**Kick-off: radio-controlled tracked building-block snail robot**

Our client, a toy brand, wants a snail that children from eight years build themselves and then drive on two tracks. It needs a recognisable shell, eyes on stalks that light up and stay where a hand sets them, and sound. It is a middle-priced toy, so cost matters but the joints must feel good. Plan for 100,000 a year.

**Use.** Living-room floors and rugs, indoors and dry.
- At least 0.4 m/s, turning on the spot, and up a 10° ramp.
- Apart from the tracks, nothing lower than 8 mm above the floor.
- At most 180 mm long, 170 mm wide, 155 mm high and 520 g.
- 25 minutes of play per charge at a mean draw of 5.2 W, and a recharge within 2.5 hours.

**What it must fit.** The client's block system:
- 8 mm hole pitch; 4.9 mm pin holes with a counterbore of 6.2 × 0.8 mm
- cross axles 4.78 mm across, with 1.83 mm arms
- studs of 4.86 × 1.7 mm; plates 3.2 mm thick

The child uses no tools, and no single pin, axle or stud may need more than 25 N. The client's 2.4 GHz handset and charging lead stay as they are. The lead serves two-cell 7.4 V packs, gives 8.4 V and 0.15 A, and has a 3.5 × 1.35 mm plug.

**Safety.** EN 71 and EN 62115. The battery may be reached only with a tool, no fastener may come loose from its cover, and the robot must not drive while it charges.

**Our shop.** We are a plastics moulder with an assembly line. The slides in our moulds run only square to each other, and the line has no time for shimming or adjusting. The client's packers bag the loose blocks.

The designer's answer:

**What the floor asks of the tracks**

I work at the mass limit: 520 g weighs 5.1 N. Up a 10° ramp the weight pulls back with 0.9 N. I allow another fifth of the weight, 1.0 N, for plastic tracks flexing. That is about 0.95 N per track.

Turning on the spot is harder. I don't want road wheels, so the weight sits at the four wheel positions, 96 mm apart along the track and 112 mm across. With a friction of 0.5 on carpet, the scrubbing moment is 0.5 × 5.1 N × 48 mm = 122 N·mm. Divided by 112 mm, it asks 1.1 N of each track, or 1.6 N with the rolling share.

The sprocket has ten teeth for links of 12 mm pitch, so its pitch radius is 6 / sin 18° = 19.4 mm. The ramp then needs 18 mN·m per sprocket and the turn 31 mN·m.

One turn moves the robot 120 mm, so 0.4 m/s needs 200 rpm.

**Two motors in a low, narrow box**

Turning on the spot means one motor per track. I take size 130 motors wound for 7.4 V: 11,000 rpm and 1 W. The diode and bridge take a tenth of the voltage, which leaves 9,900 rpm.

Three spur stages of module 0.5, with 10/30, 10/36 and 10/36 teeth, give 38.9 to 1. That makes 255 rpm, or 0.51 m/s. At 1 W the motor gives 0.96 mN·m. Times 38.9, and with 70% left after the meshes and journals, the sprocket gets 26 mN·m rated. I set the peak at 75 mN·m. The ramp fits within the rating. The carpet turn exceeds it for a few seconds, but stays well under the peak.

Two stages of the same ratio would save gears, but each would need a 62-tooth wheel. Its tip radius is 15.8 mm. With a 1.5 mm floor under it and the axles 24 mm up, the box would hang 6.7 mm above the floor, and the brief wants 8. The 36-tooth wheels are 18.7 mm across, and the box's underside stays 12 mm up.

The motors lie across the box. End to end they would take 2 × 27.3 = 54.6 mm, more than the 52.8 mm inside, and each track would move out by 14.8 mm. The robot would be 181 mm wide against a limit of 170. So they lie one behind the other, and the right train gets an idler to reach the forward motor.

The last mesh carries 75 mN·m / 9 mm = 8.3 N at peak. On a face of 3.6 mm, with a form factor of 0.25, that is 18 MPa at the root of the small PA6 teeth. Moist PA6 yields at about 40 MPa and withstands about 20 in fatigue, while the rated torque makes only 6, so the teeth hold. Acetal and PA6 mostly alternate along the train. The exception is the left motor's pinion, which meets the first gear acetal on acetal. That mesh is fast but carries only 1.1 N, and grease has to look after it.

The compound gears and the idler turn on 2 mm steel pins pressed through closed holes in the module's base. Fixed centres mean nothing to adjust. Ribs in the case shut the pins in.

**A track that a child can close**

A one-piece rubber belt would grip better, but it must be tight. With 10 N in each run it pulls 20 N on a drive axle that stands out 20 mm from its last support. That is 400 N·mm on a section modulus of 7.6 mm³, or 53 MPa held day and night in acetal, which would creep.

So I use a limp chain of 26 acetal links per side. Each link's coned stubs spread the next link's ears by 0.3 mm on a ramp and click in. The robot's own weight, 1.3 N per wheel, puts only 3.4 MPa in the axle. The price is slack: 0.125 mm of play per hinge adds up to about 3 mm round the loop, and only the sprockets guide the track.

The drive axle sits in the output gear's cross socket and passes through an ear of the side rail. Each front axle runs in two beams side by side.

**A round shell from a square grid**

The shell is two octagonal rings, 64 mm apart, covered on seven sides by bowed panels. With sides of 32 mm the panels reach 136 mm, and the green arches are the highest point at 138 mm. Sides of 40 mm would put the top at 156 mm, over the limit. The octagon doesn't fall on the 8 mm grid, so the ornamental hub sits 1.4 mm above the rings' centre. I accept that.

The 135° corner connectors meet our tooling limit, because no slide can draw along their slanted socket. A square slide forms the outer end, and a core forms the rest through a window in the face that is turned out of sight.

Each stalk turns on a friction pin in the face wall. It stops against the other eye inward and against a cheek pin outward, 21° (with the other eye at rest) and 33° from rest.

**Grips and moulds**

At 100,000 robots a year every plastic piece that we make is injection moulded. Beams, panels and sprockets are ABS. Pins, axles and track links are acetal, because they spring and slide. The arches are clear green and the shell wheels translucent green polycarbonate.

A pin has a 5.3 mm bead, ramped at 25° going in and 30° coming out, which I estimate at 10 to 20 N. Cross holes and stud sockets are 0.02 mm smaller than what they hold, for an estimated 10 to 15 N. This only works if the moulds are run in to 0.01 mm at those lands.

The grey 4L axle and the black long axle pin each grip in two cross holes at once. With full lands in both, that would take 20 to 30 N against the 25 allowed, so some lands are shorter. The long links have 1 mm of parallel land instead of 2. The draft beside it grips like another 1 mm, so each link keeps two thirds of its grip, and the pin takes 13 to 20 N. The arch's socket grips the last 1.2 mm of its axle instead of 2.6. With 0.5 mm for the draft that is 1.7 / 3.1, or 55%, which makes 6 to 8 N. But 0.7 mm of that axle end is its tapered nose. If the nose doesn't grip, 1.0 / 2.4 is left, or 42%, and the arch holds with only 4 to 6 N. The cross block adds its 10 to 15 N, so the axle takes 14 to 23 N.

**Battery, board and leads**

The pack is 7.4 V and 0.3 Ah, or 2.22 Wh. At 5.2 W it lasts 25.6 minutes, and at 0.15 A it takes two hours to refill. It lies behind a door with a captive M2 screw. The charging inlet works only through the switch's OFF contact, so the robot can't drive on the charger.

The board, switch, inlet and eye sockets sit ahead of the motors. The leads of the left motor, speaker and battery cross the left rib through a notch ahead of the gears. Each eye has a four-core lead with a loop behind the face for posing. Its keyed plug stands about 6 mm above the module's top, so a child can grip it.

**Order of building**

On the line, the output gears are laid in their seats; each other gear is lowered between the ribs and its pin pressed in from the side. The motors follow, then their pinions, the door and the pack. The case, with its board and speaker, closes on four screws. The child pins on the face, plugs in the eyes while the sockets are still open, and adds rails, wheels, tracks, tail and shell. The stalks come last. A new battery needs only the door.

**Check against the brief**

- Size: met, 160 × 151 × 138 mm of the 180 × 170 × 155 allowed.
- Mass: met, 460 g by estimate against 520.
- Floor clearance: met, 10.4 mm against 8, under the tail bricks, the lowest point outside the tracks.
- Speed: met at 7.4 V, with 0.51 m/s. With the pack nearly empty at 6 V it falls to about 0.4 m/s, with nothing in hand, so the end of a charge is to be tested. If it is too slow, the motors need a faster winding.
- Ramp: torque met. Grip is to be tested, as hard acetal treads need a friction of 0.18. If they slip, the links need rubber pads.
- Turning on the spot: met within peak torque, above the rating on carpet.
- Play time: not shown. On paper there is half a minute to spare and nothing for an ageing pack. A pack of 0.35 Ah would give 29.9 minutes and refill in 2.3 hours at full current, but whether one fits the bay must be worked out.
- Recharge: 2.0 hours at full current; the tapering end is to be tested.
- Handset and charging lead: the board carries a radio module and a 3.5 × 1.35 mm socket; the radio link is to be tested.
- Block system: met, as the pins, axles and studs use its sizes: 8 mm pitch, 4.9 mm holes with counterbores of 6.2 mm, 0.8 mm deep in a full 7.8 mm layer, axles of 4.78 and 1.83 mm, studs of 4.86 × 1.7 mm and plates of 3.2 mm.
- Hand force: within 25 N by estimate, but by only 2 N at worst, so it isn't shown and is to be tested. If the grey 4L axle goes over, the land in its cross block must be shortened. The 10 to 20 N is per pin, so a beam that goes over three pins at once must be rocked on. The grey 4L axle comes closest to the limit with 14 to 23 N, and the black long axle pin takes 13 to 20 N. Arches and eyes sit less firmly for their shorter lands, and that hold is to be tested.
- Eyes and sound: 27 lamps under yellow lenses per eye and a 20 mm speaker are in. The stalks' holding friction is to be tested.
- Battery access and charging lock-out: met by design, as the door needs a screwdriver and the switch cuts the drives.
- Captive fasteners: met at the door, whose screw is held by a clip. The four case screws can come out of the base, so they must be made captive too, unless the client confirms that the rule means only the door.
- Safety standards: EN 71 and EN 62115 are to be tested.
- Shop limits: met, with square slides and no shimming.
- Cost: not costed. Moulds, bought parts and assembly must be priced for 100,000 a year before release.

I also accept that there are no encoders, so any programmed move is only timed. There is no brake, and the yellow mouth can swivel on its single pin.

design.py (build123d, millimetres) builds the pieces and their assembly, and ends with product, the parts list, where each made piece names the folder of its shop programs. Its other words: bodies: what moves as one, the first standing still; joins: how the copies of a body hold; joints: a tree, each at 0 in the pose drawn; stops: copies that meet at the end of a range; loops: pins that close a linkage; couples: gears, screws, belts and cables; rolls: how it runs on the floor; cables: drawn only; order: each copy with the way it comes from, and how far; show: about six seconds of the product at work; along: threaded on before the wire is fixed; yearly: how many are made in a year; spec: the ratings, loads, sizes and flows of such a product; drives: what moves each axis. Part 1 of 3:

FILE: design.py
"""Radio-controlled snail robot of pin-and-beam building blocks, on two link tracks.

x points to the robot's right, y forward, z up; y = 0 lies under the shell's hub.
Every moulding is drawn with its mould opening along its own Z.
"""

import math
from functools import cache

from build123d import *


# ---------------------------------------------------------------- the block system
U = 8.0  # hole pitch
PLAY = 0.2  # between neighbouring blocks
THICK = U - PLAY  # a beam, along its holes
WIDE = 7.5  # a beam, across its holes
HOLE = 4.9  # the system's pin hole
COUNTERBORE = 6.2
LAND = 0.7  # half length of a pin hole's parallel part, where the pin grips
SEAT = 3.1  # middle of a hole to the floor of its counterbore
PIN = 4.8  # the system's friction pin
PIN_BAND = 4.98
PIN_LIP, LIP_AT = 5.3, 7.43  # the bead at its tip, and how far its crest is from the collar's middle
LIP_LEAD, LIP_RELEASE = 25, 30  # the bead's ramps, to the axis: a pin goes in and comes out with 10 to 20 N
PIN_COLLAR = 6.0
PIN_BORE = 3.1
PIN_SLIT, SLIT_ROOT = 1.2, 2.2
PIN_TIP = U - PLAY / 2  # from the middle of a pin's collar
BORE_END = 1.2  # a half pin's bore stops so far short of its collar's middle
LIP_ROOM = 5.7
AXLE = 4.78  # the system's cross axle
AXLE_ARM = 1.83
GRIP = 0.02  # a cross hole's land, or a stud socket, is so much smaller than what it holds: 10 to 15 N by hand
AXLE_LAND = 2.8  # the parallel part of a cross socket; an axle's nose leaves 2 of it to grip
# Like all such blocks, these need their moulds run in to 0.01 at the grips; the programs give the nominal steel
STUD = 4.86  # the system's stud
STUD_HIGH = 1.7
PLATE = 3.2
JOINER_WEB = 1.2
DRAFT = 0.6
SLOPE = math.tan(math.radians(DRAFT))
WALL = 1.5

# ---------------------------------------------------------------- running gear
AXLE_Z = 3 * U
DRIVE_Y = -4 * U
IDLER_Y = 8 * U
TRACK_X = 7 * U
LINK_PITCH = 12.0
LINK_WIDE = 38.0
LINK_PLATE = 1.8  # hinge line to the inner face of the tread plate
LINK_CHEEK = (3.8, 5.1)
LINK_FORK = (5.3, 6.8)
LINK_STUB = 2.4
LINK_REACH, LINK_BARB = 0.9, 0.3  # a stub's depth in its eye, and how far each ear springs to let it in
LINK_CONE = 0.4  # the stub's coned end, on which the ear rides when the links are pulled apart
LINK_EYE = 2.65  # runs right through the ear, for its core pin
SPROCKET_TEETH, SPROCKET_RIM, WHEEL_TOOTH = 10, 14.4, 5.5
SPROCKET_R = LINK_PITCH / 2 / math.sin(math.pi / SPROCKET_TEETH)
LINK_TREAD = AXLE_Z - SPROCKET_R  # hinge line to the tread
LINK_RUN, LINK_WRAP = round((IDLER_Y - DRIVE_Y) / LINK_PITCH), SPROCKET_TEETH // 2  # links in a straight run, and round a sprocket
LINKS, LINK_BEND = 2 * (LINK_RUN + LINK_WRAP), 360 / SPROCKET_TEETH
GUARD_Y = (DRIVE_Y + IDLER_Y) / 2
DECK_LONG = 6.5 * U - PLAY  # the side deck's ends stay 2.6 clear of the sprockets' teeth

# ---------------------------------------------------------------- panels
PANEL_LONG = 7 * U - PLAY
PANEL_R = 23.6  # outer skin of curved panels and fairings
PANEL_AXIS = -20.0  # its centre, under the upper tube
TUBE_R = 3.6
LOWER_TUBE = (2 * U, -U)
FLAT_EDGE = 17.0  # half length of a panel's square edge
END_BLOCK = 3 * U - SEAT  # where the lips of a panel's end pins catch
FLAT_WIDE, FLAT_THICK = 23.6, 7.6
FAIRING_FOOT, FAIRING_HIGH = -4.2, 46.5

# ---------------------------------------------------------------- shell, face and tail
RING_X = 4 * U
RING_SIDE = 4 * U
RING_APOTHEM = RING_SIDE / 2 / math.tan(math.radians(22.5))
RING_FOOT = 6 * U
RING_Z = RING_FOOT + RING_APOTHEM
HUB_Z = 11 * U
BOW_R, BOW_CREST, BOW_EDGE, BOW_INNER = 85.0, 11.0, 10.3, 7.9  # shell panel, from its eyes
BOW_LONG, BOW_WIDE = 50.4, 23.4
ARCH_R, ARCH_BAND, ARCH_LIP, ARCH_DEEP = 50.4, 46.2, 36.3, 18.0
ARCH_FOOT = 12.0  # the arch ends so far above the hub
ARCH_BUSH, ARCH_SOCKET = (43.2, 6.5 * U - PLAY / 2), 7.9
ARCH_GRIP = 6.6  # its socket's land starts so deep, and is short, as the axle also grips in a cross block
ARCH_FLAP = ((47.4, ARCH_FOOT, 4.0), (34.3, ARCH_FOOT, 17.9), (44.0, -0.8, 4.6))
HOSE_Y = RING_APOTHEM - U
HOSE_D, HOSE_BORE, HOSE_RIBS = 6.9, 4.74, 34
HOSE_SPIGOT = 3.4
FACE_Y = 9 * U
STALK_X, STALK_Z = 2 * U, 9 * U
STALK_LEAN, STALK_RANGE = 10.5, (-21.0, 33.3)  # from the other eye to the cheek pin
EYE_UP = 5 * U
EYE, EYE_R, EYE_DEEP = 31.2, 9.0, 15.0
EYE_WINDOW, EYE_WINDOW_R = 24.6, 6.2
EYE_RIM, EYE_FIELD, EYE_NOTCH = 1.4, 0.3, 4.4  # the rim round its sunken front, and the notches in its back
EYE_ROOM = 27.5  # window flange, mask and board
EYE_BOARD_Z, EYE_BOARD_T = 8.2, 0.8
EYE_POSTS = 10.2
DOT, DOT_PITCH, ROW_PITCH = 2.35, 2.45, 2.95
DOT_FIELD, LAMP_ROOM = (18.6, 15.0), 0.92
DOT_ROWS = (".#####.", "#######", "###..##", "###..##", ".#####.")
DOTS = [(r, c) for r, row in enumerate(DOT_ROWS) for c, mark in enumerate(row) if mark == "#"]
TAIL_Y = -7 * U

# ---------------------------------------------------------------- power module, about its axle plane
CASE_X, CASE_Y = 3.5 * U - PLAY / 2, 6.5 * U - PLAY / 2
CASE_BOTTOM, CASE_TOP = -12.0, 11.9
FLOOR, CEILING = CASE_BOTTOM + WALL, CASE_TOP - WALL
SIDE_HOLES_Y = (-6 * U, 4 * U, 6 * U)
FRONT_HOLES_X, CASE_HOLE, CASE_SLOT = 2 * U, 6.6, 0.2
MODULE = 0.5
BACKLASH = 0.1
SHIFT = 0.3  # pinions plus, wheels minus
PINION, FIRST, SECOND, OUTPUT, IDLE = 10, 30, 36, 36, 36  # teeth
RATIO = FIRST * SECOND * OUTPUT / PINION**3
GEAR_PIN, GEAR_PIN_LONG, GEAR_PIN_SEAT, PINION_BORE = 2.0, 12.0, 1.97, 1.94
PIN_FACE, PIN_WALL = 25.1, 2.6  # a gear pin is pressed in flush with this face of the base, whose ribs stand so far round it
INNER_RIB, OUTER_RIB = (12.6, 15.0), (22.6, 24.2)
IDLE_RIB, IDLE_NOTCH = (15.2, 16.8), -2.0  # the idler's pin is seated beyond the left motor's tail, and ends free over a notch in the inner rib
INNER_ROW, OUTER_ROW = (15.2, 18.2), (18.8, 22.4)  # the two rows of gears
JOURNAL, STUB, GEAR_WEB = 7.4, 3.0, 1.2
RUNNING = 0.25
SECOND_Y = DRIVE_Y + MODULE * (OUTPUT + PINION) / 2
FIRST_Y = SECOND_Y + MODULE * (SECOND + PINION) / 2
IDLE_Y = FIRST_Y + 16.2  # two shifted wheels mesh closer than their pitch circles
MOTOR_RPM, MOTOR_SHARE = 11000, 0.9  # the diode and the bridge take a tenth of the battery's volts
MOTOR_DROP = 2.5  # the left motor lies flat and low, under the speaker
MOTOR_AT = {
    -1: (FIRST_Y + math.sqrt((MODULE * (FIRST + PINION) / 2) ** 2 - MOTOR_DROP**2), -MOTOR_DROP),
    1: (IDLE_Y + MODULE * (IDLE + PINION) / 2, 0),
}
MOTOR_D, MOTOR_FLATS, MOTOR_LONG, MOTOR_NOSE, MOTOR_TAIL = 20.1, 15.1, 25.0, 6.15, 9.9  # size 130
CASE_SCREWS = [(s * x, y) for s in (-1, 1) for x, y in ((17.6, -46.3), (22.8, 5 * U))]
WELL_TOP = CASE_BOTTOM + 3.4
PILOT, CLEAR = 1.7, 2.4  # for tapping screws of 2.2
SCREW_LONG = 8.0
RIB_SPAN = (-42.0, 26.0)
LEAD_NOTCH = (5.0, 10.4)  # ahead of the left gears
BASE_PLAY = 0.15
BATTERY, BATTERY_Y, BATTERY_Z = (20.0, 31.0, 12.5), -26.0, FLOOR + 2  # the pack has room to swell into the door's pad
DOOR_X, DOOR_REAR, DOOR_FRONT = 11.0, -41.9, -10.4
DOOR_SCREW_Y, DOOR_SLIDE, DOOR_LUG = -45.4, 1.4, 3.3
DOOR_TAB_Z, DOOR_RIB_Z = FLOOR + 1, FLOOR + 0.6  # their tops
DOOR_HEAD_Z, DOOR_WEB, BRIDGE_Z = CASE_BOTTOM + 1.8, 1.2, -4.2
DOOR_SCREW, DOOR_SCREW_LONG, DOOR_NECK, DOOR_NECK_LONG = 2.0, 10.0, 1.5, 5.9  # M2, captive
CLIP_D, CLIP_THICK = 4.0, 0.4  # DIN 6799, size 1.5
INSERT_D, INSERT_LONG, INSERT_Z = 3.0, 4.0, BRIDGE_Z + 0.8  # the screw draws the insert onto its shoulder
BATTERY_PAD, DOOR_PAD, BATTERY_PLUG = (9.0, 24.0, 1.5), (9.0, 24.0, 3.0), (6.0, 13.0, 4.6)
SPEAKER_D, SPEAKER_HIGH = 20.0, 4.0
GRILLE_D, GRILLE_HIGH, GRILLE_HOLE, GRILLE_PITCH = 22.0, 0.5, 1.3, 3.4
BOARD_WIDE, BOARD_LONG, BOARD_Y, BOARD_Z, BOARD_T = 39.2, 22.0, 38.9, 2.0, 1.2
BOARD_SCREWS = [(-16.5, 31.0), (16.5, 31.0)]
BOARD_CORNER, SWITCH_HOLE = 1.0, 1.4
EYE_SOCKETS = {s: (s * 7.9, 30.5) for s in (-1, 1)}
SOCKET, SOCKET_ROOM, SOCKET_PITCH, SOCKET_ROW, SOCKET_HOLE = (9.9, 4.5, 6.0), (8.9, 3.5, 4.5), 2.0, -0.55, 0.75  # JST PH, four poles
PLUG_GRIP, PLUG_PLAY = (10.4, 5.2, 9.0), 0.3  # it stands 6 above the module's top
SOCKETS = {"battery": (9.6, 46.6), "left motor": (-10.6, 33.7), "right motor": (-4.6, 33.7), "speaker": (1.4, 33.7)}
SWITCH_AT, LAMP_AT = (12.4, 39.0), (-8.0, 47.6)
JACK_AT = (-16.0, 43.0)
JACK, JACK_NOSE, JACK_PITCH, JACK_HOLE = (6.2, 7.0, 12.3), 5.6, 3.4, 1.2  # for a plug of 3.5 x 1.35
SWITCH, SWITCH_KNOB, SWITCH_TRAVEL, SWITCH_PITCH = (12.7, 6.6, 6.4), (3.9, 3.9, 7.0), 2.2, 4.7  # SS12D10
EYE_LEAD, EYE_LEAD_X = 1.4, 13.1
GROMMET_X, GROMMET_NECK, GROMMET_WINGS = 12.1, 3.0, 5.6

X, Y, Z = Vector(1, 0, 0), Vector(0, 1, 0), Vector(0, 0, 1)
LOW = (Align.CENTER, Align.CENTER, Align.MIN)
CUT, KEEP = Mode.SUBTRACT, Mode.INTERSECT


def at(origin, z=Z, x=None):
    """A place whose Z points along z and whose X along x."""
    z = Vector(z)
    return Location(Plane(origin, x_dir=x or (X if abs(z.X) < 0.5 else Y), z_dir=z))


def lay(origin, x):
    """A place for a pin or axle, whose X points along x."""
    return at(origin, Z if abs(Vector(x).Z) < 0.9 else Y, x)


# ================================================================ shared features
def turned(*points):
    """A body of revolution about Z, from (radius, z) points."""
    with BuildPart() as body:
        with BuildSketch(Plane.XZ):
            with BuildLine():
                Polyline(*points, close=True)
            make_face()
        revolve(axis=Axis.Z)
    return body.part


def rib(x0, x1, y0, y1, root, tip):
    """A drafted block that has its full size at z = root."""
    with BuildPart() as body:
        with BuildSketch(Plane(((x0 + x1) / 2, (y0 + y1) / 2, root), x_dir=X, z_dir=Z if tip > root else -Z)):
            Rectangle(abs(x1 - x0), abs(y1 - y0))
        extrude(amount=abs(tip - root), taper=DRAFT)
    return body.part


def post(x, y, d, root, tip):
    """A drafted round post that has the diameter d at z = root."""
    return Pos(x, y) * turned((0, root), (d / 2, root), (d / 2 - abs(tip - root) * SLOPE, tip), (0, tip))


def barrel(d, long):
    """A round body that is widest at its middle, where the mould parts."""
    r = d / 2 - long / 2 * SLOPE
    return turned((0, -long / 2), (r, -long / 2), (d / 2, 0), (r, long / 2), (0, long / 2))


def prism(plane, points, start, end):
    """A polygon on a plane, drawn out along its normal from start to end."""
    with BuildPart() as body:
        with BuildSketch(plane.offset(start)):
            with BuildLine():
                Polyline(*points, close=True)
            make_face()
        extrude(amount=end - start, dir=plane.z_dir)
    return body.part


@cache
def pin_hole(seat=SEAT):
    """The system's pin hole through one layer, along Z."""
    r, cb = HOLE / 2, COUNTERBORE / 2
    half = [(r, LAND), (r + (seat - LAND) * 2 * SLOPE, seat)] if seat > LAND else [(r, seat)]
    half += [(cb - 0.03, seat), (cb, seat + 1.2), (0, seat + 1.2)]
    return turned(*[(a, -z) for a, z in half[::-1]], *half)


@cache
def side_hole(deep=2 * SEAT + 0.2, slot=0.0):
    """A pin hole that one core pin forms from +Z, drawn out by slot along X; the pin's lip catches in a window behind it."""
    r, cb = HOLE / 2, COUNTERBORE / 2
    wall = [(r - (deep - SEAT) * SLOPE, SEAT - deep), (r + SEAT * SLOPE, SEAT), (cb, SEAT), (cb, U / 2 + 0.3)]
    with BuildPart() as hole:
        with GridLocations(slot, 0, 2 if slot else 1, 1):
            add(turned((0, SEAT - deep), *wall, (0, U / 2 + 0.3)))
        if slot:
            add(prism(Plane.YZ, wall + [(-a, z) for a, z in wall[::-1]], -slot / 2, slot / 2))
    return hole.part


@cache
def lip_window(long=1.25, below=4.2):
    """Room for the lip of a pin that lies along X: from x = 0 on, and open downward."""
    with BuildPart() as window:
        with BuildSketch(Plane.YZ):
            Circle(LIP_ROOM / 2)
            Trapezoid(LIP_ROOM + 2 * below * SLOPE, below, 90 - DRAFT, align=(Align.CENTER, Align.MAX))
        extrude(amount=long)
    return window.part


@cache
def axle_socket(deep=U, grip_at=U - AXLE_LAND):
    """A cross hole that opens at z = 0 and narrows toward +Z; from grip_at on it grips the axle on a parallel land."""
    flare, r, land_end = (grip_at + 0.3) * SLOPE, (AXLE - GRIP) / 2, grip_at + AXLE_LAND
    with BuildPart() as socket:
        for turn in (0, 90):
            with BuildSketch(Plane.XY.offset(-0.3)):
                Rectangle(AXLE + 2, AXLE_ARM - GRIP + 2 * flare, rotation=turn)
            extrude(amount=deep + 0.3, taper=DRAFT)
            with BuildSketch():
                Rectangle(AXLE + 2, AXLE_ARM - GRIP, rotation=turn)
            extrude(amount=min(deep, land_end))
        add(turned((0, -0.3), (r + flare, -0.3), (r, grip_at), (r, land_end), (r - U * SLOPE, land_end + U), (0, land_end + U)), mode=KEEP)
    return socket.part


@cache
def axle_hole(long=THICK, land=(-1.0, 1.0)):
    """The system's cross hole through one layer, along Z, with its land."""
    with BuildPart() as hole:
        for way, end in zip((1, -1), land):
            add(at((0, 0, -way * long / 2), Z * way) * axle_socket(long / 2, long / 2 - abs(end)))
    return hole.part


def round_end(radius, wide):
    """What is cut away to round the +X end of a block about Y."""
    with BuildPart() as corner:
        Box(radius + 1, wide, 2 * radius + 2, align=(Align.MIN, Align.CENTER, Align.CENTER))
        Cylinder(radius, wide + 2, rotation=(90, 0, 0), mode=CUT)
    return corner.part


# ================================================================ pins and axles
def pin_shank(layers=1):
    """Outline of a split pin from its collar on: a friction band in each layer, and at the tip a bead that is ramped both ways."""
    r, band, lip, last = PIN / 2, PIN_BAND / 2, PIN_LIP / 2, (layers - 1) * U
    points = [(r, 0.8)]
    for k in range(layers):
        points += [(r, k * U + 2.6), (band, k * U + 3), (band, k * U + 5), (r, k * U + 5.4)]
    crest, lead, release = last + LIP_AT, math.tan(math.radians(LIP_LEAD)), math.tan(math.radians(LIP_RELEASE))
    return points + [(r, crest - (lip - r) / release), (lip, crest), (lip - 0.35 * lead, crest + 0.35), (r - 0.1, last + PIN_TIP)]


def pin_slits(layers=1):
    """The slits that let a pin's bands and bead give; the bead runs out toward its slit, so that it passes the hole."""
    last = (layers - 1) * U
    with BuildPart() as slits:
        with BuildSketch(Plane.XZ):
            for start, end in [(1.4, last + SLIT_ROOT - 1)] * (layers > 1) + [(last + SLIT_ROOT, last + 10)]:
                with Locations((0, (start + end) / 2)):
                    SlotOverall(end - start, PIN_SLIT, rotation=90)
        extrude(amount=4, both=True)
        with BuildSketch(Plane.XY.offset(last + 6.8)):
            Circle(PIN_COLLAR / 2)
            SlotOverall(PIN_LIP + 0.1, PIN + 0.06, mode=CUT)
        extrude(amount=1.7)
    return slits.part


def pin_bore(mouth, end):
    """A pin's bore along Z, drafted from its mouth."""
    return post(0, 0, PIN_BORE, mouth, end)


def lying(part):
    """A long piece drawn along Z, laid along X, as it lies in its mould."""
    with BuildPart() as laid:
        with Locations(at((0, 0, 0), X, Y)):
            add(part)
    return laid.part


def split_pin(layers):
    back, front, tip = [(r, -z) for r, z in pin_shank()[::-1]], pin_shank(layers), (layers - 1) * U + PIN_TIP
    with BuildPart() as pin:
        add(turned((0, -PIN_TIP), *back, (PIN_COLLAR / 2, -0.8), (PIN_COLLAR / 2, 0.8), *front, (0, tip)))
        add([pin_bore(mouth, (tip - PIN_TIP) / 2) for mouth in (tip, -PIN_TIP)], mode=CUT)
        add([pin_slits(layers), Rot(0, 180, 0) * pin_slits()], mode=CUT)
    return lying(pin.part)


def make_pin():
    return split_pin(1)


def make_long_pin():
    return split_pin(2)


def half_pin():
    """One split shank along +Z with its collar."""
    with BuildPart() as pin:
        add(turned((0, 0.1), (PIN_COLLAR / 2, 0.1), (PIN_COLLAR / 2, 0.8), *pin_shank(), (0, PIN_TIP)))
        add([pin_bore(PIN_TIP, BORE_END), pin_slits()], mode=CUT)
    return pin.part


def cross_rod(start, end, nose=(True, True)):
    """A length of cross axle along Z, with a lead-in at its free ends."""
    r = AXLE / 2
    first = [(r - 0.5, start), (r, start + 0.7)] if nose[0] else [(r, start)]
    last = [(r, end - 0.7), (r - 0.5, end)] if nose[1] else [(r, end)]
    with BuildPart() as rod:
        with BuildSketch(Plane.XY.offset(start)):
            Rectangle(AXLE + 1, AXLE_ARM)
            Rectangle(AXLE_ARM, AXLE + 1)
        extrude(amount=end - start)
        add(turned((0, start), *first, *last, (0, end)), mode=KEEP)
    return rod.part


def axle(layers):
    return lying(cross_rod(-(layers * U - PLAY) / 2, (layers * U - PLAY) / 2))


def make_axle_2():
    return axle(2)


def make_axle_3():
    return axle(3)


def make_axle_4():
    return axle(4)


def make_axle_7():
    return axle(7)


def make_drive_axle():
    return axle(5.5)


def stop_axle(layers):
    """An axle whose flat head sinks into a counterbore at the origin."""
    with BuildPart() as rod:
        add(turned((0, 0.1), (PIN_COLLAR / 2, 0.1), (PIN_COLLAR / 2, 0.55), (PIN_COLLAR / 2 - 0.3, 0.85), (0, 0.85)))
        add(cross_rod(0.5, layers * U - PLAY / 2, (False, True)))
    return lying(rod.part)


def make_stop_axle_3():
    return stop_axle(3)


def make_stop_axle_4():
    return stop_axle(4)


def make_stop_axle_5():
    return stop_axle(5)


def axle_pin(layers):
    with BuildPart() as pin:
        add(half_pin())
        add(cross_rod(PLAY / 2 - layers * U, 0.5, (True, False)))
    return lying(pin.part)


def make_axle_pin():
    return axle_pin(1)


def make_long_axle_pin():
    return axle_pin(2)


def spigot_pin(d, long):
    with BuildPart() as pin:
        add(half_pin())
        add(turned((0, -long), (d / 2 - 0.3, -long), (d / 2, 0.3 - long), (d / 2, 0.5), (0, 0.5)))
        add(pin_bore(-long, BORE_END), mode=CUT)
    return lying(pin.part)


def make_stud_pin():
    return spigot_pin(STUD, STUD_HIGH)


def make_hose_pin():
    return spigot_pin(PIN, HOSE_SPIGOT)


def make_cheek_pin():
    """A pin through two layers, with a bush for a head."""
    with BuildPart() as pin:
        add(turned((0, -7.9), (3.6, -7.9), (3.6, -6.8), (3.25, -6.5), (3.25, -1.5), (3.6, -1.2), (3.6, -0.15), (PIN / 2, -0.1), *pin_shank(2), (0, U + PIN_TIP)))
        add([pin_bore(U + PIN_TIP, BORE_END), pin_slits(2), Pos(0, 0, PLAY / 2 - U) * axle_socket(WIDE)], mode=CUT)
        with Locations((0, 0, -4)):
            Box(1.2, U, 2.6, mode=CUT)
    return lying(pin.part)


def make_pin_with_hole():
    with BuildPart() as pin:
        add(barrel(WIDE, THICK))
        with Locations(at((U / 2, 0, 0), X, Y)):
            add(half_pin())
            add(turned((0, -2), (2.8, -2), (2.8, 0.3), (0, 0.3)))
        add(pin_hole(), mode=CUT)
    return pin.part


# ================================================================ beams and connectors
# A bar is (x, y, angle, holes). Holes, one a pitch: o pin hole, x cross hole, = pin hole across,
# + cross hole across, > pin hole across from the bar's right side only.
BARS = {
    "beam_2": [(0, 0, 0, "oo")],
    "beam_5": [(-2, 0, 0, "ooooo")],
    "beam_7": [(-3, 0, 0, "ooooooo")],
    "beam_9": [(-4, 0, 0, "ooooooooo")],
    "bracket_3": [(-1, 0, 0, "o=o")],
    "upright_5": [(-2, 0, 0, "o=o=o")],
    "foot_beam": [(-4, 0, 0, "o=o=o=o=o")],
    "cross_block_2": [(0, 0, 0, "o+")],
    "cross_block_3": [(0, 0, 0, "oo+")],
    "axle_block": [(-1, 0, 0, "+o+")],
    "short_link": [(0, 0, 0, "xx")],
    "long_link": [(0, 0, 0, "xooox")],
    "l_beam": [(-4, 0, 0, "ooooo"), (0, 0, 90, "oo")],
    "t_beam": [(0, -1, 90, "ooo"), (0, 0, 0, "ooo")],
    "side_rail": [(-6, 0, 0, "ooo+o=x=ooxoo"), (-6, 0, -90, "ooo"), (-4, 0, -90, "oo")],
    "hub_frame": [(-2, -3, 0, "o>>>o"), (2, -3, 90, "o>o>o>o"), (2, 3, 180, "o>>>o"), (-2, 3, 270, "o>o>o>o")],
}


def bar_holes(name):
    """Each hole of a block once: its place, turned as its bar is, and its kind."""
    holes = {}
    for x, y, angle, marks in BARS[name]:
        for k, mark in enumerate(marks):
            place = Pos(x * U, y * U) * Rot(0, 0, angle) * Pos(k * U, 0)
            holes.setdefault((round(place.position.X), round(place.position.Y)), (place, mark))
    return list(holes.values())


def bar_pockets(marks, thick, wide):
    """The recesses between a bar's holes, in both faces."""
    floor, (half, ring) = min(1.0, thick / 2 - 1.2), (1.8, U + PLAY) if ">" in marks else (2.5, wide)
    with BuildPart() as pockets:
        add(rib(-5 * (marks[0] == "+"), (len(marks) - 1) * U + 5 * (marks[-1] == "+"), -half, half, thick / 2 + 0.2, floor))
        for k, mark in enumerate(marks):
            if mark in "ox":
                add(post(k * U, 0, ring, floor - 0.1, U), mode=CUT)
            else:
                with Locations((k * U, 0, 0)):
                    Cylinder(3.4, U, rotation=(90, 0, 0), mode=CUT)
        mirror(about=Plane.XY)
    return pockets.part


def block(name, thick=THICK, wide=WIDE, land=1.0):
    bars, holes = BARS[name], bar_holes(name)
    with BuildPart() as part:
        for x, y, angle, marks in bars:
            last = (len(marks) - 1) * U
            with BuildSketch(Plane(Pos(x * U, y * U) * Rot(0, 0, angle))):
                with Locations((last / 2, 0)):
                    SlotCenterToCenter(last, wide)
                for end, mark in ((0, marks[0]), (last, marks[-1])):
                    if mark == "+":
                        with Locations((end, 0)):
                            Rectangle(U + 0.4, WIDE)
            extrude(amount=thick / 2, both=True, taper=DRAFT)
        for x, y, angle, marks in bars:
            place = Pos(x * U, y * U) * Rot(0, 0, angle)
            if marks[0] == "+":
                add(place * Rot(0, 0, 180) * round_end(thick / 2, U), mode=CUT)
            if marks[-1] == "+":
                add(place * Pos((len(marks) - 1) * U, 0) * round_end(thick / 2, U), mode=CUT)
            add(place * bar_pockets(marks, thick, wide), mode=CUT)
        tools = []
        for place, mark in holes:
            across = place * Rot(90, 0, 0)
            if mark == "o":
                tools.append(place * pin_hole(thick / 2 - 0.8))
            elif mark == "x":
                tools.append(place * axle_hole(thick, (-land, land)))
            elif mark == "=":
                tools += [across * pin_hole(), place * hole_fields()]
            elif mark == "+":
                tools += [across * axle_hole(WIDE), place * barrel_slit()]
            elif mark == ">":
                tools += [across * side_hole(), place * lip_notch()]
        add(tools, mode=CUT)
    return part.part


@cache
def hole_fields():
    """The shallow field in each side of a bar, round a pin hole that runs across it."""
    with BuildPart() as fields:
        for side in (1, -1):
            add(rib(-3.5, 3.5, WIDE / 2 - 0.2, WIDE, side * 4.5, 0))
        mirror(about=Plane.XZ)
    return fields.part


@cache
def barrel_slit():
    """The slit that lets a cross hole's barrel spring."""
    with BuildPart() as slit:
        with BuildSketch(Plane.XY.offset(1.5)):
            SlotOverall(4.6, 1.05, rotation=90)
        extrude(amount=3)
        mirror(about=Plane.XY)
    return slit.part


@cache
def lip_notch():
    """A notch through the inner side of a frame, for a pin's lip."""
    with BuildPart() as notch:
        for side in (1, -1):
            add(rib(-LIP_ROOM / 2 - 0.05, LIP_ROOM / 2 + 0.05, SEAT - 0.05, U, side * 4.5, 0))
    return notch.part


def make_beam_2():
    return block("beam_2")


def make_beam_5():
    return block("beam_5")


def make_beam_7():
    return block("beam_7")


def make_beam_9():
    return block("beam_9")


def make_bracket_3():
    return block("bracket_3")


def make_upright_5():
    return block("upright_5")


def make_foot_beam():
    return block("foot_beam")


def make_cross_block_2():
    return block("cross_block_2")


def make_cross_block_3():
    return block("cross_block_3")


def make_axle_block():
    return block("axle_block")


def make_short_link():
    return block("short_link", U / 2 - PLAY / 2)


def make_long_link():
    return block("long_link", U / 2 - PLAY / 2, land=0.5)  # half the land, as the long axle pin grips in two links at once


def make_l_beam():
    return block("l_beam")


def make_t_beam():
    return block("t_beam")


def make_side_rail():
    return block("side_rail")


def make_hub_frame():
    return block("hub_frame", wide=THICK)


def make_spacer():
    with BuildPart() as spacer:
        add(barrel(WIDE, THICK))
        add(pin_hole(), mode=CUT)
    return spacer.part


def make_sleeve():
    """Two pin holes end to end along X; the lips catch in the window between them."""
    with BuildPart() as sleeve:
        Cylinder(THICK / 2, 2 * U - PLAY, rotation=(0, 90, 0))
        with Locations(at((U / 2, 0, 0), X), at((-U / 2, 0, 0), -X)):
            add(side_hole(), mode=CUT)
        for side in (1, -1):
            add(rib(-0.95, 0.95, -LIP_ROOM / 2, LIP_ROOM / 2, side * 4.5, 0), mode=CUT)
    return sleeve.part


def flutes(start, end):
    """Four shallow flutes along X, between the arms of the cross hole inside."""
    with BuildPart() as grooves:
        with BuildSketch(Plane.YZ.offset(start)):
            with PolarLocations(5.9, 4, start_angle=45):
                Circle(2.9)
        extrude(amount=end - start)
    return grooves.part


def make_joiner():
    """Couples two axles across one layer."""
    half, r = (3 * U - PLAY) / 2, WIDE / 2
    waist = [(r, 4.2), (r - 0.5, 2.4), (r, 0.5)]
    with BuildPart() as joiner:
        with Locations(at((0, 0, 0), X)):
            add(turned((0, -half), (r, -half), *[(a, -z) for a, z in waist], *waist[::-1], (r, half), (0, half)))
        add(flutes(-half + 4, half - 4), mode=CUT)
        with Locations(at((half, 0, 0), -X), at((-half, 0, 0), X)):
            add(axle_socket(half - JOINER_WEB / 2), mode=CUT)
    return joiner.part


ARM_LONG, SLIDE_REACH = 1.5 * U - PLAY / 2, 3.0
RING_ANGLE, MOUTH_ANGLE = 135, 157.5
SLIDE_WAY = {RING_ANGLE: 90, MOUTH_ANGLE: 180}  # the way in which the slanted socket's slide draws


def slanted_socket(angle):
    """An angle connector's second socket, as the share that a slide forms and the share that the mould's core forms."""
    # The moulds' slides run only square to each other. This one forms the socket's outer end, which it leaves by a bevel in one flank;
    # the inner end is cored through a window in the face at -Z, which is turned out of sight
    lean, root, r = SLIDE_WAY[angle] - angle, ARM_LONG - SLIDE_REACH, AXLE / 2 + 0.03
    socket, flank = at((ARM_LONG, 0, 0), -X) * axle_socket(), math.copysign(U, -lean)
    in_reach = Pos(root, 0) * Rot(0, 0, lean) * prism(Plane.XY, [(-3 * U, 0), (3 * U, 0), (3 * U, 2 * flank), (-3 * U, 2 * flank)], -U, U)
    with BuildPart() as outer:
        add([socket, prism(Plane.XZ, [(root, -r), (root + U, -r - 0.14), (root + U, r + 0.14), (root, r)], 0, flank)])
        add(in_reach, mode=KEEP)
    with BuildPart() as inner:
        add([socket, *[rib(ARM_LONG - U - 0.05, ARM_LONG + 1, -half, half, -U / 2, top) for half, top in ((r + 0.07, 0), (U / 2, -1.3))]])
        add(in_reach, mode=CUT)
    return Rot(0, 0, angle) * outer.part, Rot(0, 0, angle) * inner.part


def angle_connector(angle):
    """A pin hole with two cross sockets, along X and at an angle to it."""
    with BuildPart() as arm:
        with BuildSketch(Plane.YZ):
            Circle(3.6)
        extrude(amount=ARM_LONG)
        add(flutes(-1, ARM_LONG + 1), mode=CUT)
    with BuildPart() as connector:
        add(barrel(WIDE + 0.1, THICK))
        with Locations(Rot(0, 0, 0), Rot(0, 0, angle)):
            add(arm.part)
        add([pin_hole(), at((ARM_LONG, 0, 0), -X) * axle_socket(), *slanted_socket(angle)], mode=CUT)
    return connector.part


def make_ring_connector():
    return angle_connector(RING_ANGLE)


def make_mouth():
    return angle_connector(MOUTH_ANGLE)


# ================================================================ panels
def flat_panel_body(square=FLAT_EDGE, long=PANEL_LONG):
    """A flat panel, three wide, with rounded corners along its long edges and a shallow field on each."""
    top, edge = FLAT_THICK / 2, FLAT_WIDE / 2
    with BuildPart() as body:
        with BuildSketch():
            Rectangle(long, FLAT_WIDE)
        extrude(amount=top, both=True, taper=DRAFT)
        with Locations(*[Pos(sx * (square + 6), sy * (U - 0.1)) * Rot(0, 0, 90 * sy) for sx in (1, -1) for sy in (1, -1)]):
            add(round_end(top, 12), mode=CUT)
        for side in (1, -1):
            field = [(11.8, edge + 1), (11.8, U), (U, 4.2), (-U, 4.2), (-11.8, U), (-11.8, edge + 1)]
            add(prism(Plane.XY, [(x, side * y) for x, y in field], top - 0.25, top + 1), mode=CUT)
    return body.part


FLAT_END_HOLES = [(s * 3 * U, k * U) for s in (1, -1) for k in (-1, 0, 1)]
FLAT_FACE_HOLES = [(sx * 2 * U, sy * U) for sx in (1, -1) for sy in (1, -1)]


def make_flat_panel():
    top, inner = FLAT_THICK / 2, FLAT_WIDE / 2 - WALL
    with BuildPart() as room:
        add(rib(-END_BLOCK - 0.08, END_BLOCK + 0.08, -inner, inner, -top - 0.1, top - WALL))
        add([post(x, y, 7.7, top, -top - 1) for x, y in FLAT_FACE_HOLES], mode=CUT)
    with BuildPart() as panel:
        add(flat_panel_body())
        add(room.part, mode=CUT)
        with Locations(*FLAT_FACE_HOLES):
            add(pin_hole(), mode=CUT)
        add([at((x, y, 0), X * x) * side_hole() for x, y in FLAT_END_HOLES], mode=CUT)
        add([at((math.copysign(END_BLOCK + 0.03, x), y, 0), Z, -X * x) * lip_window() for x, y in FLAT_END_HOLES], mode=CUT)
    return panel.part


@cache
def deck_bore():
    """A plain bore along Z right across a flat panel."""
    half, r = FLAT_WIDE / 2 + 0.3, HOLE / 2
    return turned((0, -half), (r + half * SLOPE, -half), (r, 0), (r + half * SLOPE, half), (0, half))


def make_side_deck():
    """A flat panel that is threaded on the guard's two axles."""
    top, inner, end = FLAT_THICK / 2, FLAT_WIDE / 2 - WALL, DECK_LONG / 2 - WALL
    with BuildPart() as deck:
        add(flat_panel_body(2.5 * U, DECK_LONG))
        for x0, x1 in ((-end, -2 * U - 3.6), (3.6 - 2 * U, -0.6), (0.6, 2 * U - 3.6), (2 * U + 3.6, end)):
            add(rib(x0, x1, 0.3 - inner, inner - 0.3, -top - 0.1, top - WALL), mode=CUT)
        add([at((s * 2 * U, 0, 0), Y) * deck_bore() for s in (1, -1)], mode=CUT)
    return deck.part


def under_skin(depth=0.0):
    """All that lies under the curved skin of a panel, from so deep under its face."""
    r = PANEL_R - depth
    with BuildPart() as space:
        with BuildSketch(Plane.YZ):
            with BuildLine():
                CenterArc((0, PANEL_AXIS), r, 0, 90)
                Polyline((0, PANEL_AXIS + r), (-U, PANEL_AXIS + r), (-U, PANEL_AXIS), (r, PANEL_AXIS))
            make_face()
        extrude(amount=7 * U, both=True)
    return space.part


def scoop(x, d=6.7):
    """A pin hole down through the skin at the lower tube, with the scoop that leads to it."""
    u, w = LOWER_TUBE
    return [Pos(x, u, w) * pin_hole(), post(x, u, d, 5, w + THICK / 2)]


CURVED_END_HOLES = [(s * 3 * U, u, w) for s in (1, -1) for u, w in ((0, 0), LOWER_TUBE)]


def curved_recess(s):
    """The three-cornered recess in one end of a curved panel."""
    return prism(Plane.YZ, [(13.1, -1.4), (13.1, -5.3), (14.4, -4.5), (16.5, -4.3)], s * (PANEL_LONG / 2 - 2.8), s * (PANEL_LONG / 2 + 1))


def make_curved_panel():
    (u, w), r, half = LOWER_TUBE, TUBE_R, PANEL_LONG / 2
    blend = (u * PANEL_R / (PANEL_R - r), PANEL_AXIS + (w - PANEL_AXIS) * PANEL_R / (PANEL_R - r))
    with BuildPart() as room:
        add(rib(-END_BLOCK - 0.12, END_BLOCK + 0.12, WALL - r - 0.2, u + 2.3, w - 4.2, r))
        add(rib(WALL - half, half - WALL, r, u - r - 0.2, -r - 0.2, r))
        add(under_skin(WALL), mode=KEEP)
        for s in (1, -1):
            add(rib(s * (2 * U - 4.5), s * (END_BLOCK + 1), u - 4.5, u + 5, r, w + 2.9), mode=CUT)
            add(post(s * 2 * U, u, WIDE + 0.1, 0, w - 5), mode=CUT)
    with BuildPart() as panel:
        with BuildSketch(Plane.YZ):
            with BuildLine():
                RadiusArc((0, r), blend, PANEL_R)
                ThreePointArc(blend, (u, w - r), (u - r, w))
                Polyline((u - r, w), (u - r - 0.06, -r), (0, -r))
                ThreePointArc((0, -r), (-r, 0), (0, r))
            make_face()
        extrude(amount=half, both=True)
        add(prism(Plane.YZ, [(0, r), (-3.72, r), (-3.77, 0), (-3.72, -r), (0, -r)], -FLAT_EDGE, FLAT_EDGE))
        add(prism(Plane.YZ, [(17, -5), blend, (19.7, -7.1), (19.75, w), (19.7, w - THICK / 2), (17, w - THICK / 2)], -FLAT_EDGE, FLAT_EDGE))
        add([Pos(s * 2 * U, u, w) * barrel(WIDE - 0.1, THICK) for s in (1, -1)])
        add(room.part, mode=CUT)
        add(scoop(2 * U, 7.6) + scoop(-2 * U, 7.6), mode=CUT)
        add([at(p, X * p[0]) * side_hole() for p in CURVED_END_HOLES], mode=CUT)
        add([at((math.copysign(END_BLOCK + 0.03, x), y, z), Z, -X * x) * lip_window() for x, y, z in CURVED_END_HOLES], mode=CUT)
        add([curved_recess(s) for s in (1, -1)], mode=CUT)
    return panel.part


FAIRING_HOLES = (U, 3 * U)


def make_right_fairing():
    """A tapered side cover; X runs up from its lowest hole, Y backward."""
    (u, w), r, foot = LOWER_TUBE, TUBE_R, FAIRING_FOOT
    tip = foot + FAIRING_HIGH
    with BuildPart() as outline:
        with BuildSketch(Plane.XY.offset(-2 * U)):
            with BuildLine():
                Polyline((29, 15.2), (14, 17.8), (3, 19.3), (foot, 19.6), (foot, -3.75), (tip - 3.6, -3.75))
                ThreePointArc((tip - 3.6, -3.75), (tip - 0.1, -0.9), (tip - 0.9, 3))
                ThreePointArc((tip - 0.9, 3), (37.6, 7.7), (34.2, 12.6))
                ThreePointArc((34.2, 12.6), (32, 14.4), (29, 15.2))
            make_face()
        extrude(amount=3 * U)
    with BuildPart() as fairing:
        add(under_skin())
        add(under_skin(WALL), mode=CUT)
        add(outline.part, mode=KEEP)
        add(rib(foot, FAIRING_HOLES[1] + 3.9, -3.75, SEAT + 0.03, r - 1, -r))
        with BuildPart():
            add(post(0, u, 7.9, r, w - THICK / 2))
            add(rib(foot + 0.02, 4.5, u - 4.5, u + 1, r, w + 2.9))
            add(under_skin(0.3), mode=KEEP)
        add(scoop(0), mode=CUT)
        add(prism(Plane.YZ, [(-3.9, r - 0.28), (-2.1, r + 0.05), (-3.9, r + 0.05)], U / 2, tip), mode=CUT)  # the bevel along its front edge
        add([at((x, 0, 0), -Y) * side_hole() for x in FAIRING_HOLES], mode=CUT)
        add([at((x, SEAT - 0.03, 0), Z, Y) * lip_window() for x in FAIRING_HOLES], mode=CUT)
        add([rib(x - 3.3, x + 3.3, -2.4, 1.8, -r - 0.1, r - WALL) for x in (1.0, 2 * U)], mode=CUT)
    return fairing.part


def make_left_fairing():
    with BuildPart() as fairing:
        add(make_right_fairing())
        mirror(about=Plane.YZ, mode=Mode.REPLACE)
    return fairing.part


def make_shell_panel():
    """A bowed cover with an arm to each side, which ends in an eye along Y."""
    centre, edge, r = BOW_CREST - BOW_R, BOW_WIDE / 2, 3.85
    with BuildPart() as plan:
        with BuildSketch() as sketch:
            RectangleRounded(BOW_LONG, BOW_WIDE, 1.2)
            Rectangle(2 * RING_X, THICK)
            fillet([v for v in sketch.vertices() if abs(abs(v.Y) - THICK / 2) < 0.01 and abs(v.X) < RING_X - 1], 1.6)
        extrude(amount=2 * U)
    with BuildPart() as panel:
        with BuildSketch(Plane.YZ):
            with BuildLine():
                crown = ThreePointArc((-edge - 0.5, BOW_EDGE - 0.06), (0, BOW_CREST), (edge + 0.5, BOW_EDGE - 0.06))
                Polyline(crown @ 1, (edge + 0.5, BOW_INNER), (-edge - 0.5, BOW_INNER), crown @ 0)
            make_face()
        revolve(axis=Axis((0, 0, centre), Y), revolution_arc=25)
        mirror(about=Plane.YZ)
        add(plan.part, mode=KEEP)
        for s in (1, -1):
            add(prism(Plane.XZ, [(s * 26, 3.9), (s * 28.1, 3.9), (s * 28.2, 0), (s * 34, 0), (s * 34, 3.2), (s * 31.5, 4.8), (s * 26, 6)], -THICK / 2, THICK / 2))
            with Locations((s * RING_X, 0, 0)):
                Cylinder(r, THICK, rotation=(90, 0, 0))
            add(prism(Plane.XZ, [(s * 25, 3.9), (s * 28.1, 3.9), (s * 28.1, 0), (s * 25, 0)], -U, U), mode=CUT)
            add(prism(Plane.XZ, [(s * 25.4, 7.6), (s * 27.6, 5.2), (s * 32, 4.2), (s * 32, 7.6)], -2.4, 2.4), mode=CUT)
            add(at((s * RING_X, 0, 0), Y) * pin_hole(), mode=CUT)
    return panel.part


def make_arch():
    """A mudguard about Z with a cross socket at each end and a pointed flap under each."""
    (r0, z0), (r1, z1) = (ARCH_R - 1.4, 4), (ARCH_LIP, ARCH_DEEP)
    skin, start = 2.0, math.degrees(math.asin(ARCH_FOOT / ARCH_R)) - 1
    with BuildPart() as arch:
        with BuildSketch(Plane.XZ.rotated((0, 0, start))):
            Polygon((ARCH_R - 0.05, -3.7), (ARCH_R, 0), (ARCH_R - 0.05, 3.0), (r0, z0), (r1 + 1.3, z1), (r1, z1), (r1, z1 - 1.3), (ARCH_BAND, 4.7),
                    (ARCH_BAND + 0.1, -3.7), (47.5, -3.7), (47.6, 1.5), (49.0, 1.5), (49.1, -3.7), align=None)
        revolve(axis=Axis.Z, revolution_arc=180 - 2 * start)
        add(prism(Plane.YZ, [(0, 20), (ARCH_FOOT, 20), (ARCH_FOOT, 2), (ARCH_FOOT + 0.1, -4), (0, -4)], -2 * ARCH_R, 2 * ARCH_R), mode=CUT)
        for s in (1, -1):
            add(arch_flap(s, skin))
            add(prism(Plane.XY, [(s * ARCH_BUSH[0], 12.25), (s * 45, 12.25), (s * ARCH_BUSH[0], 17.4)], 0, 6.4))
            with BuildSketch(Plane.YZ.offset(s * ARCH_BUSH[0])):
                with Locations((2 * U, 0)):
                    Circle(3.8)
            extrude(amount=s * (ARCH_BUSH[1] - ARCH_BUSH[0]))
            add(at((s * ARCH_BUSH[1], 2 * U, 0), -X * s) * axle_socket(ARCH_SOCKET, ARCH_GRIP), mode=CUT)
        with BuildSketch(Plane.XY.offset(3.8)):
            with PolarLocations(48.3, 8, start_angle=27, angular_range=144):
                Circle(1.55)
                Circle(0.6, mode=CUT)
        extrude(amount=6, mode=CUT)
    return arch.part


def arch_flap(s, thick):
    a, b, c = (Vector(s * x, y, z) for x, y, z in ARCH_FLAP)
    with BuildPart() as flap:
        face = Face(Wire.make_polygon([a + (a - c) * 0.04, b + (b - c) * 0.04, c + (b - c) * 0.04, c + (a - c) * 0.04]))
        extrude(face, amount=thick, dir=-Z)
    return flap.part


# ================================================================ wheels and track
def notched_disc(tip, pitch_r, count, notch, flare=30):
    """A disc with round-bottomed notches that open outward; one lies on +Y."""
    reach = (tip - pitch_r + notch) * 1.5
    side = Vector(-math.sin(math.radians(flare)), math.cos(math.radians(flare))) * notch
    far = side + Vector(math.cos(math.radians(flare)), math.sin(math.radians(flare))) * reach
    with BuildSketch() as gap:
        with BuildLine():
            ThreePointArc(side, (-notch, 0), (side.X, -side.Y))
            Polyline((side.X, -side.Y), (far.X, -far.Y), far, side)
        make_face()
    with BuildSketch() as disc:
        Circle(tip)
        with PolarLocations(pitch_r, count, start_angle=90):
            add(gap.sketch, mode=CUT)
    return disc.sketch


def track_wheel(teeth, rim, tooth, holes):
    pitch_r = LINK_PITCH / 2 / math.sin(math.pi / teeth)
    tip, notch, half, web, wall = rim + WHEEL_TOOTH, 2.1, 7.5, 0.8, 1.2
    side = [(rim - 0.13, half - 0.3), (rim - 0.43, half), (rim - 1.0, half), (rim - 1.3, half - 0.3), (rim - 1.44, web), (3.45, web), (3.38, THICK / 2), (0, THICK / 2)]
    boss = [(3.9, web), (3.82, THICK / 2), (3.1, THICK / 2), (3.08, SEAT), (HOLE / 2 + 0.06, SEAT)]
    with BuildPart() as wheel:
        extrude(notched_disc(tip, pitch_r, teeth, notch), amount=tooth / 2, both=True, taper=1)
        for s in (1, -1):
            extrude(Pos(0, 0, s * web) * notched_disc(tip - wall, pitch_r, teeth, notch + wall), amount=4, dir=Z * s, mode=CUT)
        add(turned(*[(r, -z) for r, z in side[::-1]], (rim, 0), *side))
        with Locations(*holes):
            Cylinder(3.3, U, mode=CUT)
            add(turned(*[(r, -z) for r, z in boss[::-1]], *boss, (HOLE / 2, 0)))
        add(axle_hole(), mode=CUT)
    return wheel.part


def round_of_four(radius):
    return [(radius, 0), (0, radius), (-radius, 0), (0, -radius)]


def make_sprocket():
    return track_wheel(SPROCKET_TEETH, SPROCKET_RIM, 2 * LINK_CHEEK[0] - 1, round_of_four(U))


def make_shell_wheel():
    return track_wheel(14, 22.4, 5.8, round_of_four(U) + round_of_four(2 * U))


def make_hub_cap():
    """A six-notch wheel, used as a cap; +Z is its face."""
    top = THICK / 2
    with BuildPart() as cap:
        extrude(Pos(0, 0, -2.4) * notched_disc(12.6, 12.3, 6, 2.0), amount=5.3, dir=Z)
        add(turned((7.3, 2.9), (13, 0.4), (13, top), (7.3, top)), mode=CUT)
        add(turned((0, 0), (7.3, 0), (7.3, top - 0.4), (6.9, top), (0, top)))
        add(post(0, 0, 7.4, 0, -top))
        add(turned((3.7, 1), (6.2, 1), (6.3, top + 1), (3.65, top + 1)), mode=CUT)
        add(turned((3.72, -0.3), (8.9, -0.3), (9, -top - 1), (3.66, -top - 1)), mode=CUT)
        add(axle_hole(land=(-AXLE_LAND, 0)), mode=CUT)  # the drive axle ends half way through it
        with Locations(Pos(0, 0, top), Pos(0, 0, top) * Rot(0, 0, 90)):
            Box(U, 1.05, 3, mode=CUT)
    return cap.part


def bevel_gear(teeth):
    """Module 1 double-bevel teeth on a plain blank."""
    def ring(root, tip, foot, land):
        tooth = [Vector(root, -foot), Vector(tip, -land), Vector(tip, land), Vector(root, foot)]
        return [p.rotate(Axis.Z, 360 * k / teeth) for k in range(teeth) for p in tooth]

    r = teeth / 2
    half = [(1.1, ring(r - 1.25, r + 0.75, 0.98, 0.4)), (2.8, ring(r - 1.9, r - 0.1, 0.9, 0.36)), (THICK / 2, ring(r - 2.5, r - 1.4, 0.8, 0.3))]
    with BuildPart() as gear:
        for z, points in [(-z, points) for z, points in half[::-1]] + half:
            with BuildSketch(Plane.XY.offset(z)):
                Polygon(*points, align=None)
        loft(ruled=True)
    return gear.part

def make_small_gear():
    with BuildPart() as gear:
        add(bevel_gear(20))
        with BuildSketch(Plane.XY.offset(0.95)) as recess:
            Circle(6.3)
            for turn in (0, 90):
                Rectangle(14, 0.95, rotation=turn, mode=CUT)
                SlotOverall(7.6, 3.4, rotation=turn, mode=CUT)
            Circle(3.0, mode=CUT)
        extrude(amount=4, mode=CUT)
        extrude(Pos(0, 0, -1.9) * recess.sketch, amount=4, dir=-Z, mode=CUT)
        add(axle_hole(), mode=CUT)
    return gear.part


def make_large_gear():
    with BuildPart() as gear:
        add(bevel_gear(36))
        with BuildSketch(Plane.XY.offset(0.95)) as recess:
            Circle(14.1)
            for turn in (0, 90):
                Rectangle(30, 0.95, rotation=turn, mode=CUT)
            with Locations((0, 0), *round_of_four(U)):
                Circle(3.7, mode=CUT)
        extrude(amount=4, mode=CUT)
        extrude(Pos(0, 0, -1.9) * recess.sketch, amount=4, dir=-Z, mode=CUT)
        with BuildSketch():
            Circle(13.8)
            Rectangle(23, 23, rotation=45, mode=CUT)
        extrude(amount=2, both=True, mode=CUT)
        with Locations((0, U), (0, -U)):
            add(pin_hole(), mode=CUT)
        with GridLocations(U, 0, 3, 1):
            add(axle_hole(), mode=CUT)
    return gear.part


def link_wall(x0, x1, way):
    """A side wall of a track link, from its middle to the hinge ear at the end that way points to."""
    y, ear, lean = LINK_PITCH / 2, 2.5, math.copysign(6 * SLOPE, x1 - x0)
    with BuildPart() as wall:
        with BuildSketch(Plane.YZ.offset(min(x0, x1) - 1)):
            with BuildLine():
                Polyline((way * (y + 1.5), -2), (way * 5.2, 0.1 - LINK_TREAD), (way * 3.4, 0.1 - LINK_TREAD), (way * 3.4, -2.4), (way, -2.4), (way * 1.1, 3.6), (way * 3.4, 3.6), (way * (y + 0.7), 2.4))
                ThreePointArc((way * (y + 0.7), 2.4), (way * (y + ear), 0), (way * (y + 1.5), -2))
            make_face()
        extrude(amount=abs(x1 - x0) + 2)
        add(prism(Plane.XZ, [(x0, 0), (x0 + lean, 6), (x1 - lean, 6), (x1, 0), (x1 - lean, -6), (x0 + lean, -6)], -12, 12), mode=KEEP)
    return wall.part


def make_track_link():
    """X runs across the track and Z toward the sprocket; the tongue at +Y snaps into the next link's fork."""
    y, tread, plate = LINK_PITCH / 2, -LINK_TREAD, -LINK_PLATE
    with BuildPart() as link:
        for z, wide, long in ((plate, LINK_WIDE, 11.5), (plate - 0.8, LINK_WIDE, 11.5), (tread, LINK_WIDE - 3.6, 8.8)):
            with BuildSketch(Plane.XY.offset(z)):
                Rectangle(wide, long)
        loft(ruled=True)
        with BuildSketch(Plane.XY.offset(plate - 1.2)):
            with GridLocations(24.6, 3.95, 2, 2):
                Rectangle(8, 3.05)
            with Locations((0, -1.5)):
                Rectangle(2 * LINK_FORK[0], 10)
            Rectangle(2 * U, 7)
            with GridLocations(2 * U, 0, 2, 1):
                Circle(3.6, mode=CUT)
        extrude(amount=-3, mode=CUT)
        add(rib(-LINK_FORK[0], LINK_FORK[0], -3.2, -9, -5, 0), mode=CUT)
        add(rib(-LINK_FORK[1] - 0.25, LINK_FORK[1] + 0.25, 4.3, 9, -5, 0), mode=CUT)
        for s in (1, -1):
            add(rib(s * LINK_CHEEK[1], s * (LINK_FORK[1] + 0.25), 3.25, 9, -5, 0), mode=CUT)
            add([link_wall(s * LINK_CHEEK[0], s * LINK_CHEEK[1], 1), link_wall(s * LINK_FORK[0], s * LINK_FORK[1], -1)])
            with BuildPart():
                add(post(s * U, 0, 6.9, plate - 0.5, 3.6))
                add(rib(0, s * 7.2, -5, 5, plate - 0.5, 5), mode=KEEP)
            add(prism(Plane.XZ, [(s * 7, plate - 0.3), (s * 11, plate - 0.3), (s * 7, 0.6)], 2.5, 3.4))
        with BuildSketch(Plane.YZ):
            with BuildLine():
                Polyline((y + 1.6, 0), (y + 1.55, -1.8), (4.3, -3.6), (3.6, -3.6), (3.6, plate - 0.1), (y - 1.6, plate - 0.1), (y - 1.6, 0))
                RadiusArc((y - 1.6, 0), (y + 1.6, 0), 1.6)
            make_face()
        extrude(amount=LINK_CHEEK[0] + 0.4, both=True)
        stub = LINK_FORK[0] + LINK_REACH
        add(at((0, y, 0), X) * turned((0, -stub), (0.4, -stub), (LINK_STUB / 2, LINK_CONE - stub), (LINK_STUB / 2, stub - LINK_CONE), (0.4, stub), (0, stub)))
        with Locations((0, -y, 0)):
            Cylinder(LINK_EYE / 2, 2 * LINK_FORK[1] + 0.2, rotation=(0, 90, 0), mode=CUT)
        ramp = [(stub - LINK_BARB - 0.02, 0), (stub - LINK_BARB, LINK_EYE / 2), (stub + 0.02, 2.7), (stub + 0.04, 4)]
        with BuildPart(mode=CUT):  # the stubs' way in, which spreads the ears on a ramp of 13 degrees
            add(rib(-U, U, -y - 1.28, 1.28 - y, 4, 0))
            add(prism(Plane.XZ, ramp + [(-x, z) for x, z in ramp[::-1]], 0, 2 * y), mode=KEEP)
        with GridLocations(2 * U, 0, 2, 1):
            add(turned((0, -6), (2.95, -6), (2.95, tread + 0.8), (HOLE / 2, tread + 0.8), (HOLE / 2, plate - 0.4), (HOLE / 2 + 0.08, 5), (0, 5)), mode=CUT)
    return link.part


# ================================================================ tail bricks, studs up
def studs(*xs, z):
    return [Pos(x, 0, z) * turned((0, -0.2), (STUD / 2, -0.2), (STUD / 2, STUD_HIGH - 0.2), (STUD / 2 - 0.2, STUD_HIGH), (0, STUD_HIGH)) for x in xs]


def stud_sockets(*xs, z=0.0):
    r = (STUD - GRIP) / 2
    return [Pos(x, 0, z) * turned((0, -0.1), (r + 0.3, -0.1), (r, 0.2), (r, 1.9), (0, 1.9)) for x in xs]


def brick_plate(count):
    xs = [(k - (count - 1) / 2) * U for k in range(count)]
    with BuildPart() as plate:
        add(rib(PLAY / 2 - count * U / 2, count * U / 2 - PLAY / 2, -THICK / 2, THICK / 2, 0, PLATE - 0.02))
        add(studs(*xs, z=PLATE))
        add(stud_sockets(*xs), mode=CUT)
    return plate.part


def make_plate_1():
    return brick_plate(1)


def make_plate_3():
    return brick_plate(3)


def make_round_tile():
    with BuildPart() as tile:
        add(turned((0, 0), (3.6, 0), (3.56, PLATE - 0.3), (3.3, PLATE), (0, PLATE)))
        add(stud_sockets(0), mode=CUT)
    return tile.part


def make_slope():
    """A curved slope three long; its high end, at x = -U, steps over one plate."""
    end = 1.5 * U - PLAY / 2
    with BuildPart() as slope:
        with BuildSketch(Plane.XZ):
            with BuildLine():
                Polyline((-end, 3 * PLATE), (-end - 1, 3 * PLATE), (-end - 1, PLATE), (PLAY / 2 - U / 2 + 0.04, PLATE), (PLAY / 2 - U / 2 + 0.08, 0), (end + 1, 0), (end + 1, 1.3))
                TangentArc((-end, 3 * PLATE), (end + 1, 1.3), tangent=X)
            make_face()
        extrude(amount=U, both=True)
        add(rib(-end, end, -THICK / 2, THICK / 2, 0, 12), mode=KEEP)
        add(stud_sockets(U) + stud_sockets(-U, z=PLATE), mode=CUT)
        add([rib(-2.7, 3.2, -2.5, 2.5, -0.1, 6.2), post(-U, 0, 4.2, PLATE + 1, 7.6)], mode=CUT)
    return slope.part


# ================================================================ eyes; Z points forward from the back face
def eye_square(size):
    """The eye's rounded square at another size."""
    with BuildSketch() as square:
        RectangleRounded(size, size, EYE_R - (EYE - size) / 2)
    return square.sketch


def dot_place(row, column):
    return ((column - 3) * DOT_PITCH, (2 - row) * ROW_PITCH)


def eye_notches():
    """The notches in the top and bottom of the housing's back edge."""
    half = EYE_NOTCH / 2
    return prism(Plane.XZ, [(-half - 0.2, -0.1), (half + 0.2, -0.1), (half, WALL - 0.1), (-half, WALL - 0.1)], -EYE, EYE)


def make_eye_housing():
    with BuildPart() as housing:
        extrude(eye_square(EYE), amount=EYE_DEEP, taper=DRAFT)
        fillet(housing.faces().sort_by(Axis.Z)[-1].edges(), 1.0)
        extrude(eye_square(EYE - 2 * WALL), amount=EYE_DEEP - WALL, taper=DRAFT, mode=CUT)
        extrude(eye_square(EYE - 2.1), amount=WALL, taper=DRAFT, mode=CUT)
        extrude(Pos(0, 0, EYE_DEEP) * eye_square(EYE - 2 * EYE_RIM), amount=-EYE_FIELD, mode=CUT)
        add(eye_notches(), mode=CUT)
        with BuildSketch(Plane.XY.offset(EYE_DEEP)):
            RectangleRounded(EYE_WINDOW, EYE_WINDOW, EYE_WINDOW_R)
        extrude(amount=-2, mode=CUT)
    return housing.part


def make_eye_back():
    size = EYE - 2.2
    with BuildPart() as back:
        extrude(eye_square(size), amount=WALL)
        add([post(s * U, 0, 8.1, 1, THICK) for s in (1, -1)])
        add([post(sx * EYE_POSTS, sy * EYE_POSTS, 2.6, 1, EYE_BOARD_Z - 0.03) for sx in (1, -1) for sy in (1, -1)])
        with Locations((U, 0, THICK / 2), (-U, 0, THICK / 2)):
            add(pin_hole(), mode=CUT)
        with BuildSketch():
            with GridLocations(0, size, 1, 2):
                Rectangle(EYE_NOTCH, 3.6)
            with Locations((GROMMET_X, 0)):
                Rectangle(4, GROMMET_NECK, align=(Align.MIN, Align.CENTER))  # takes the lead's grommet
        extrude(amount=WALL + 0.2, mode=CUT)
    return back.part
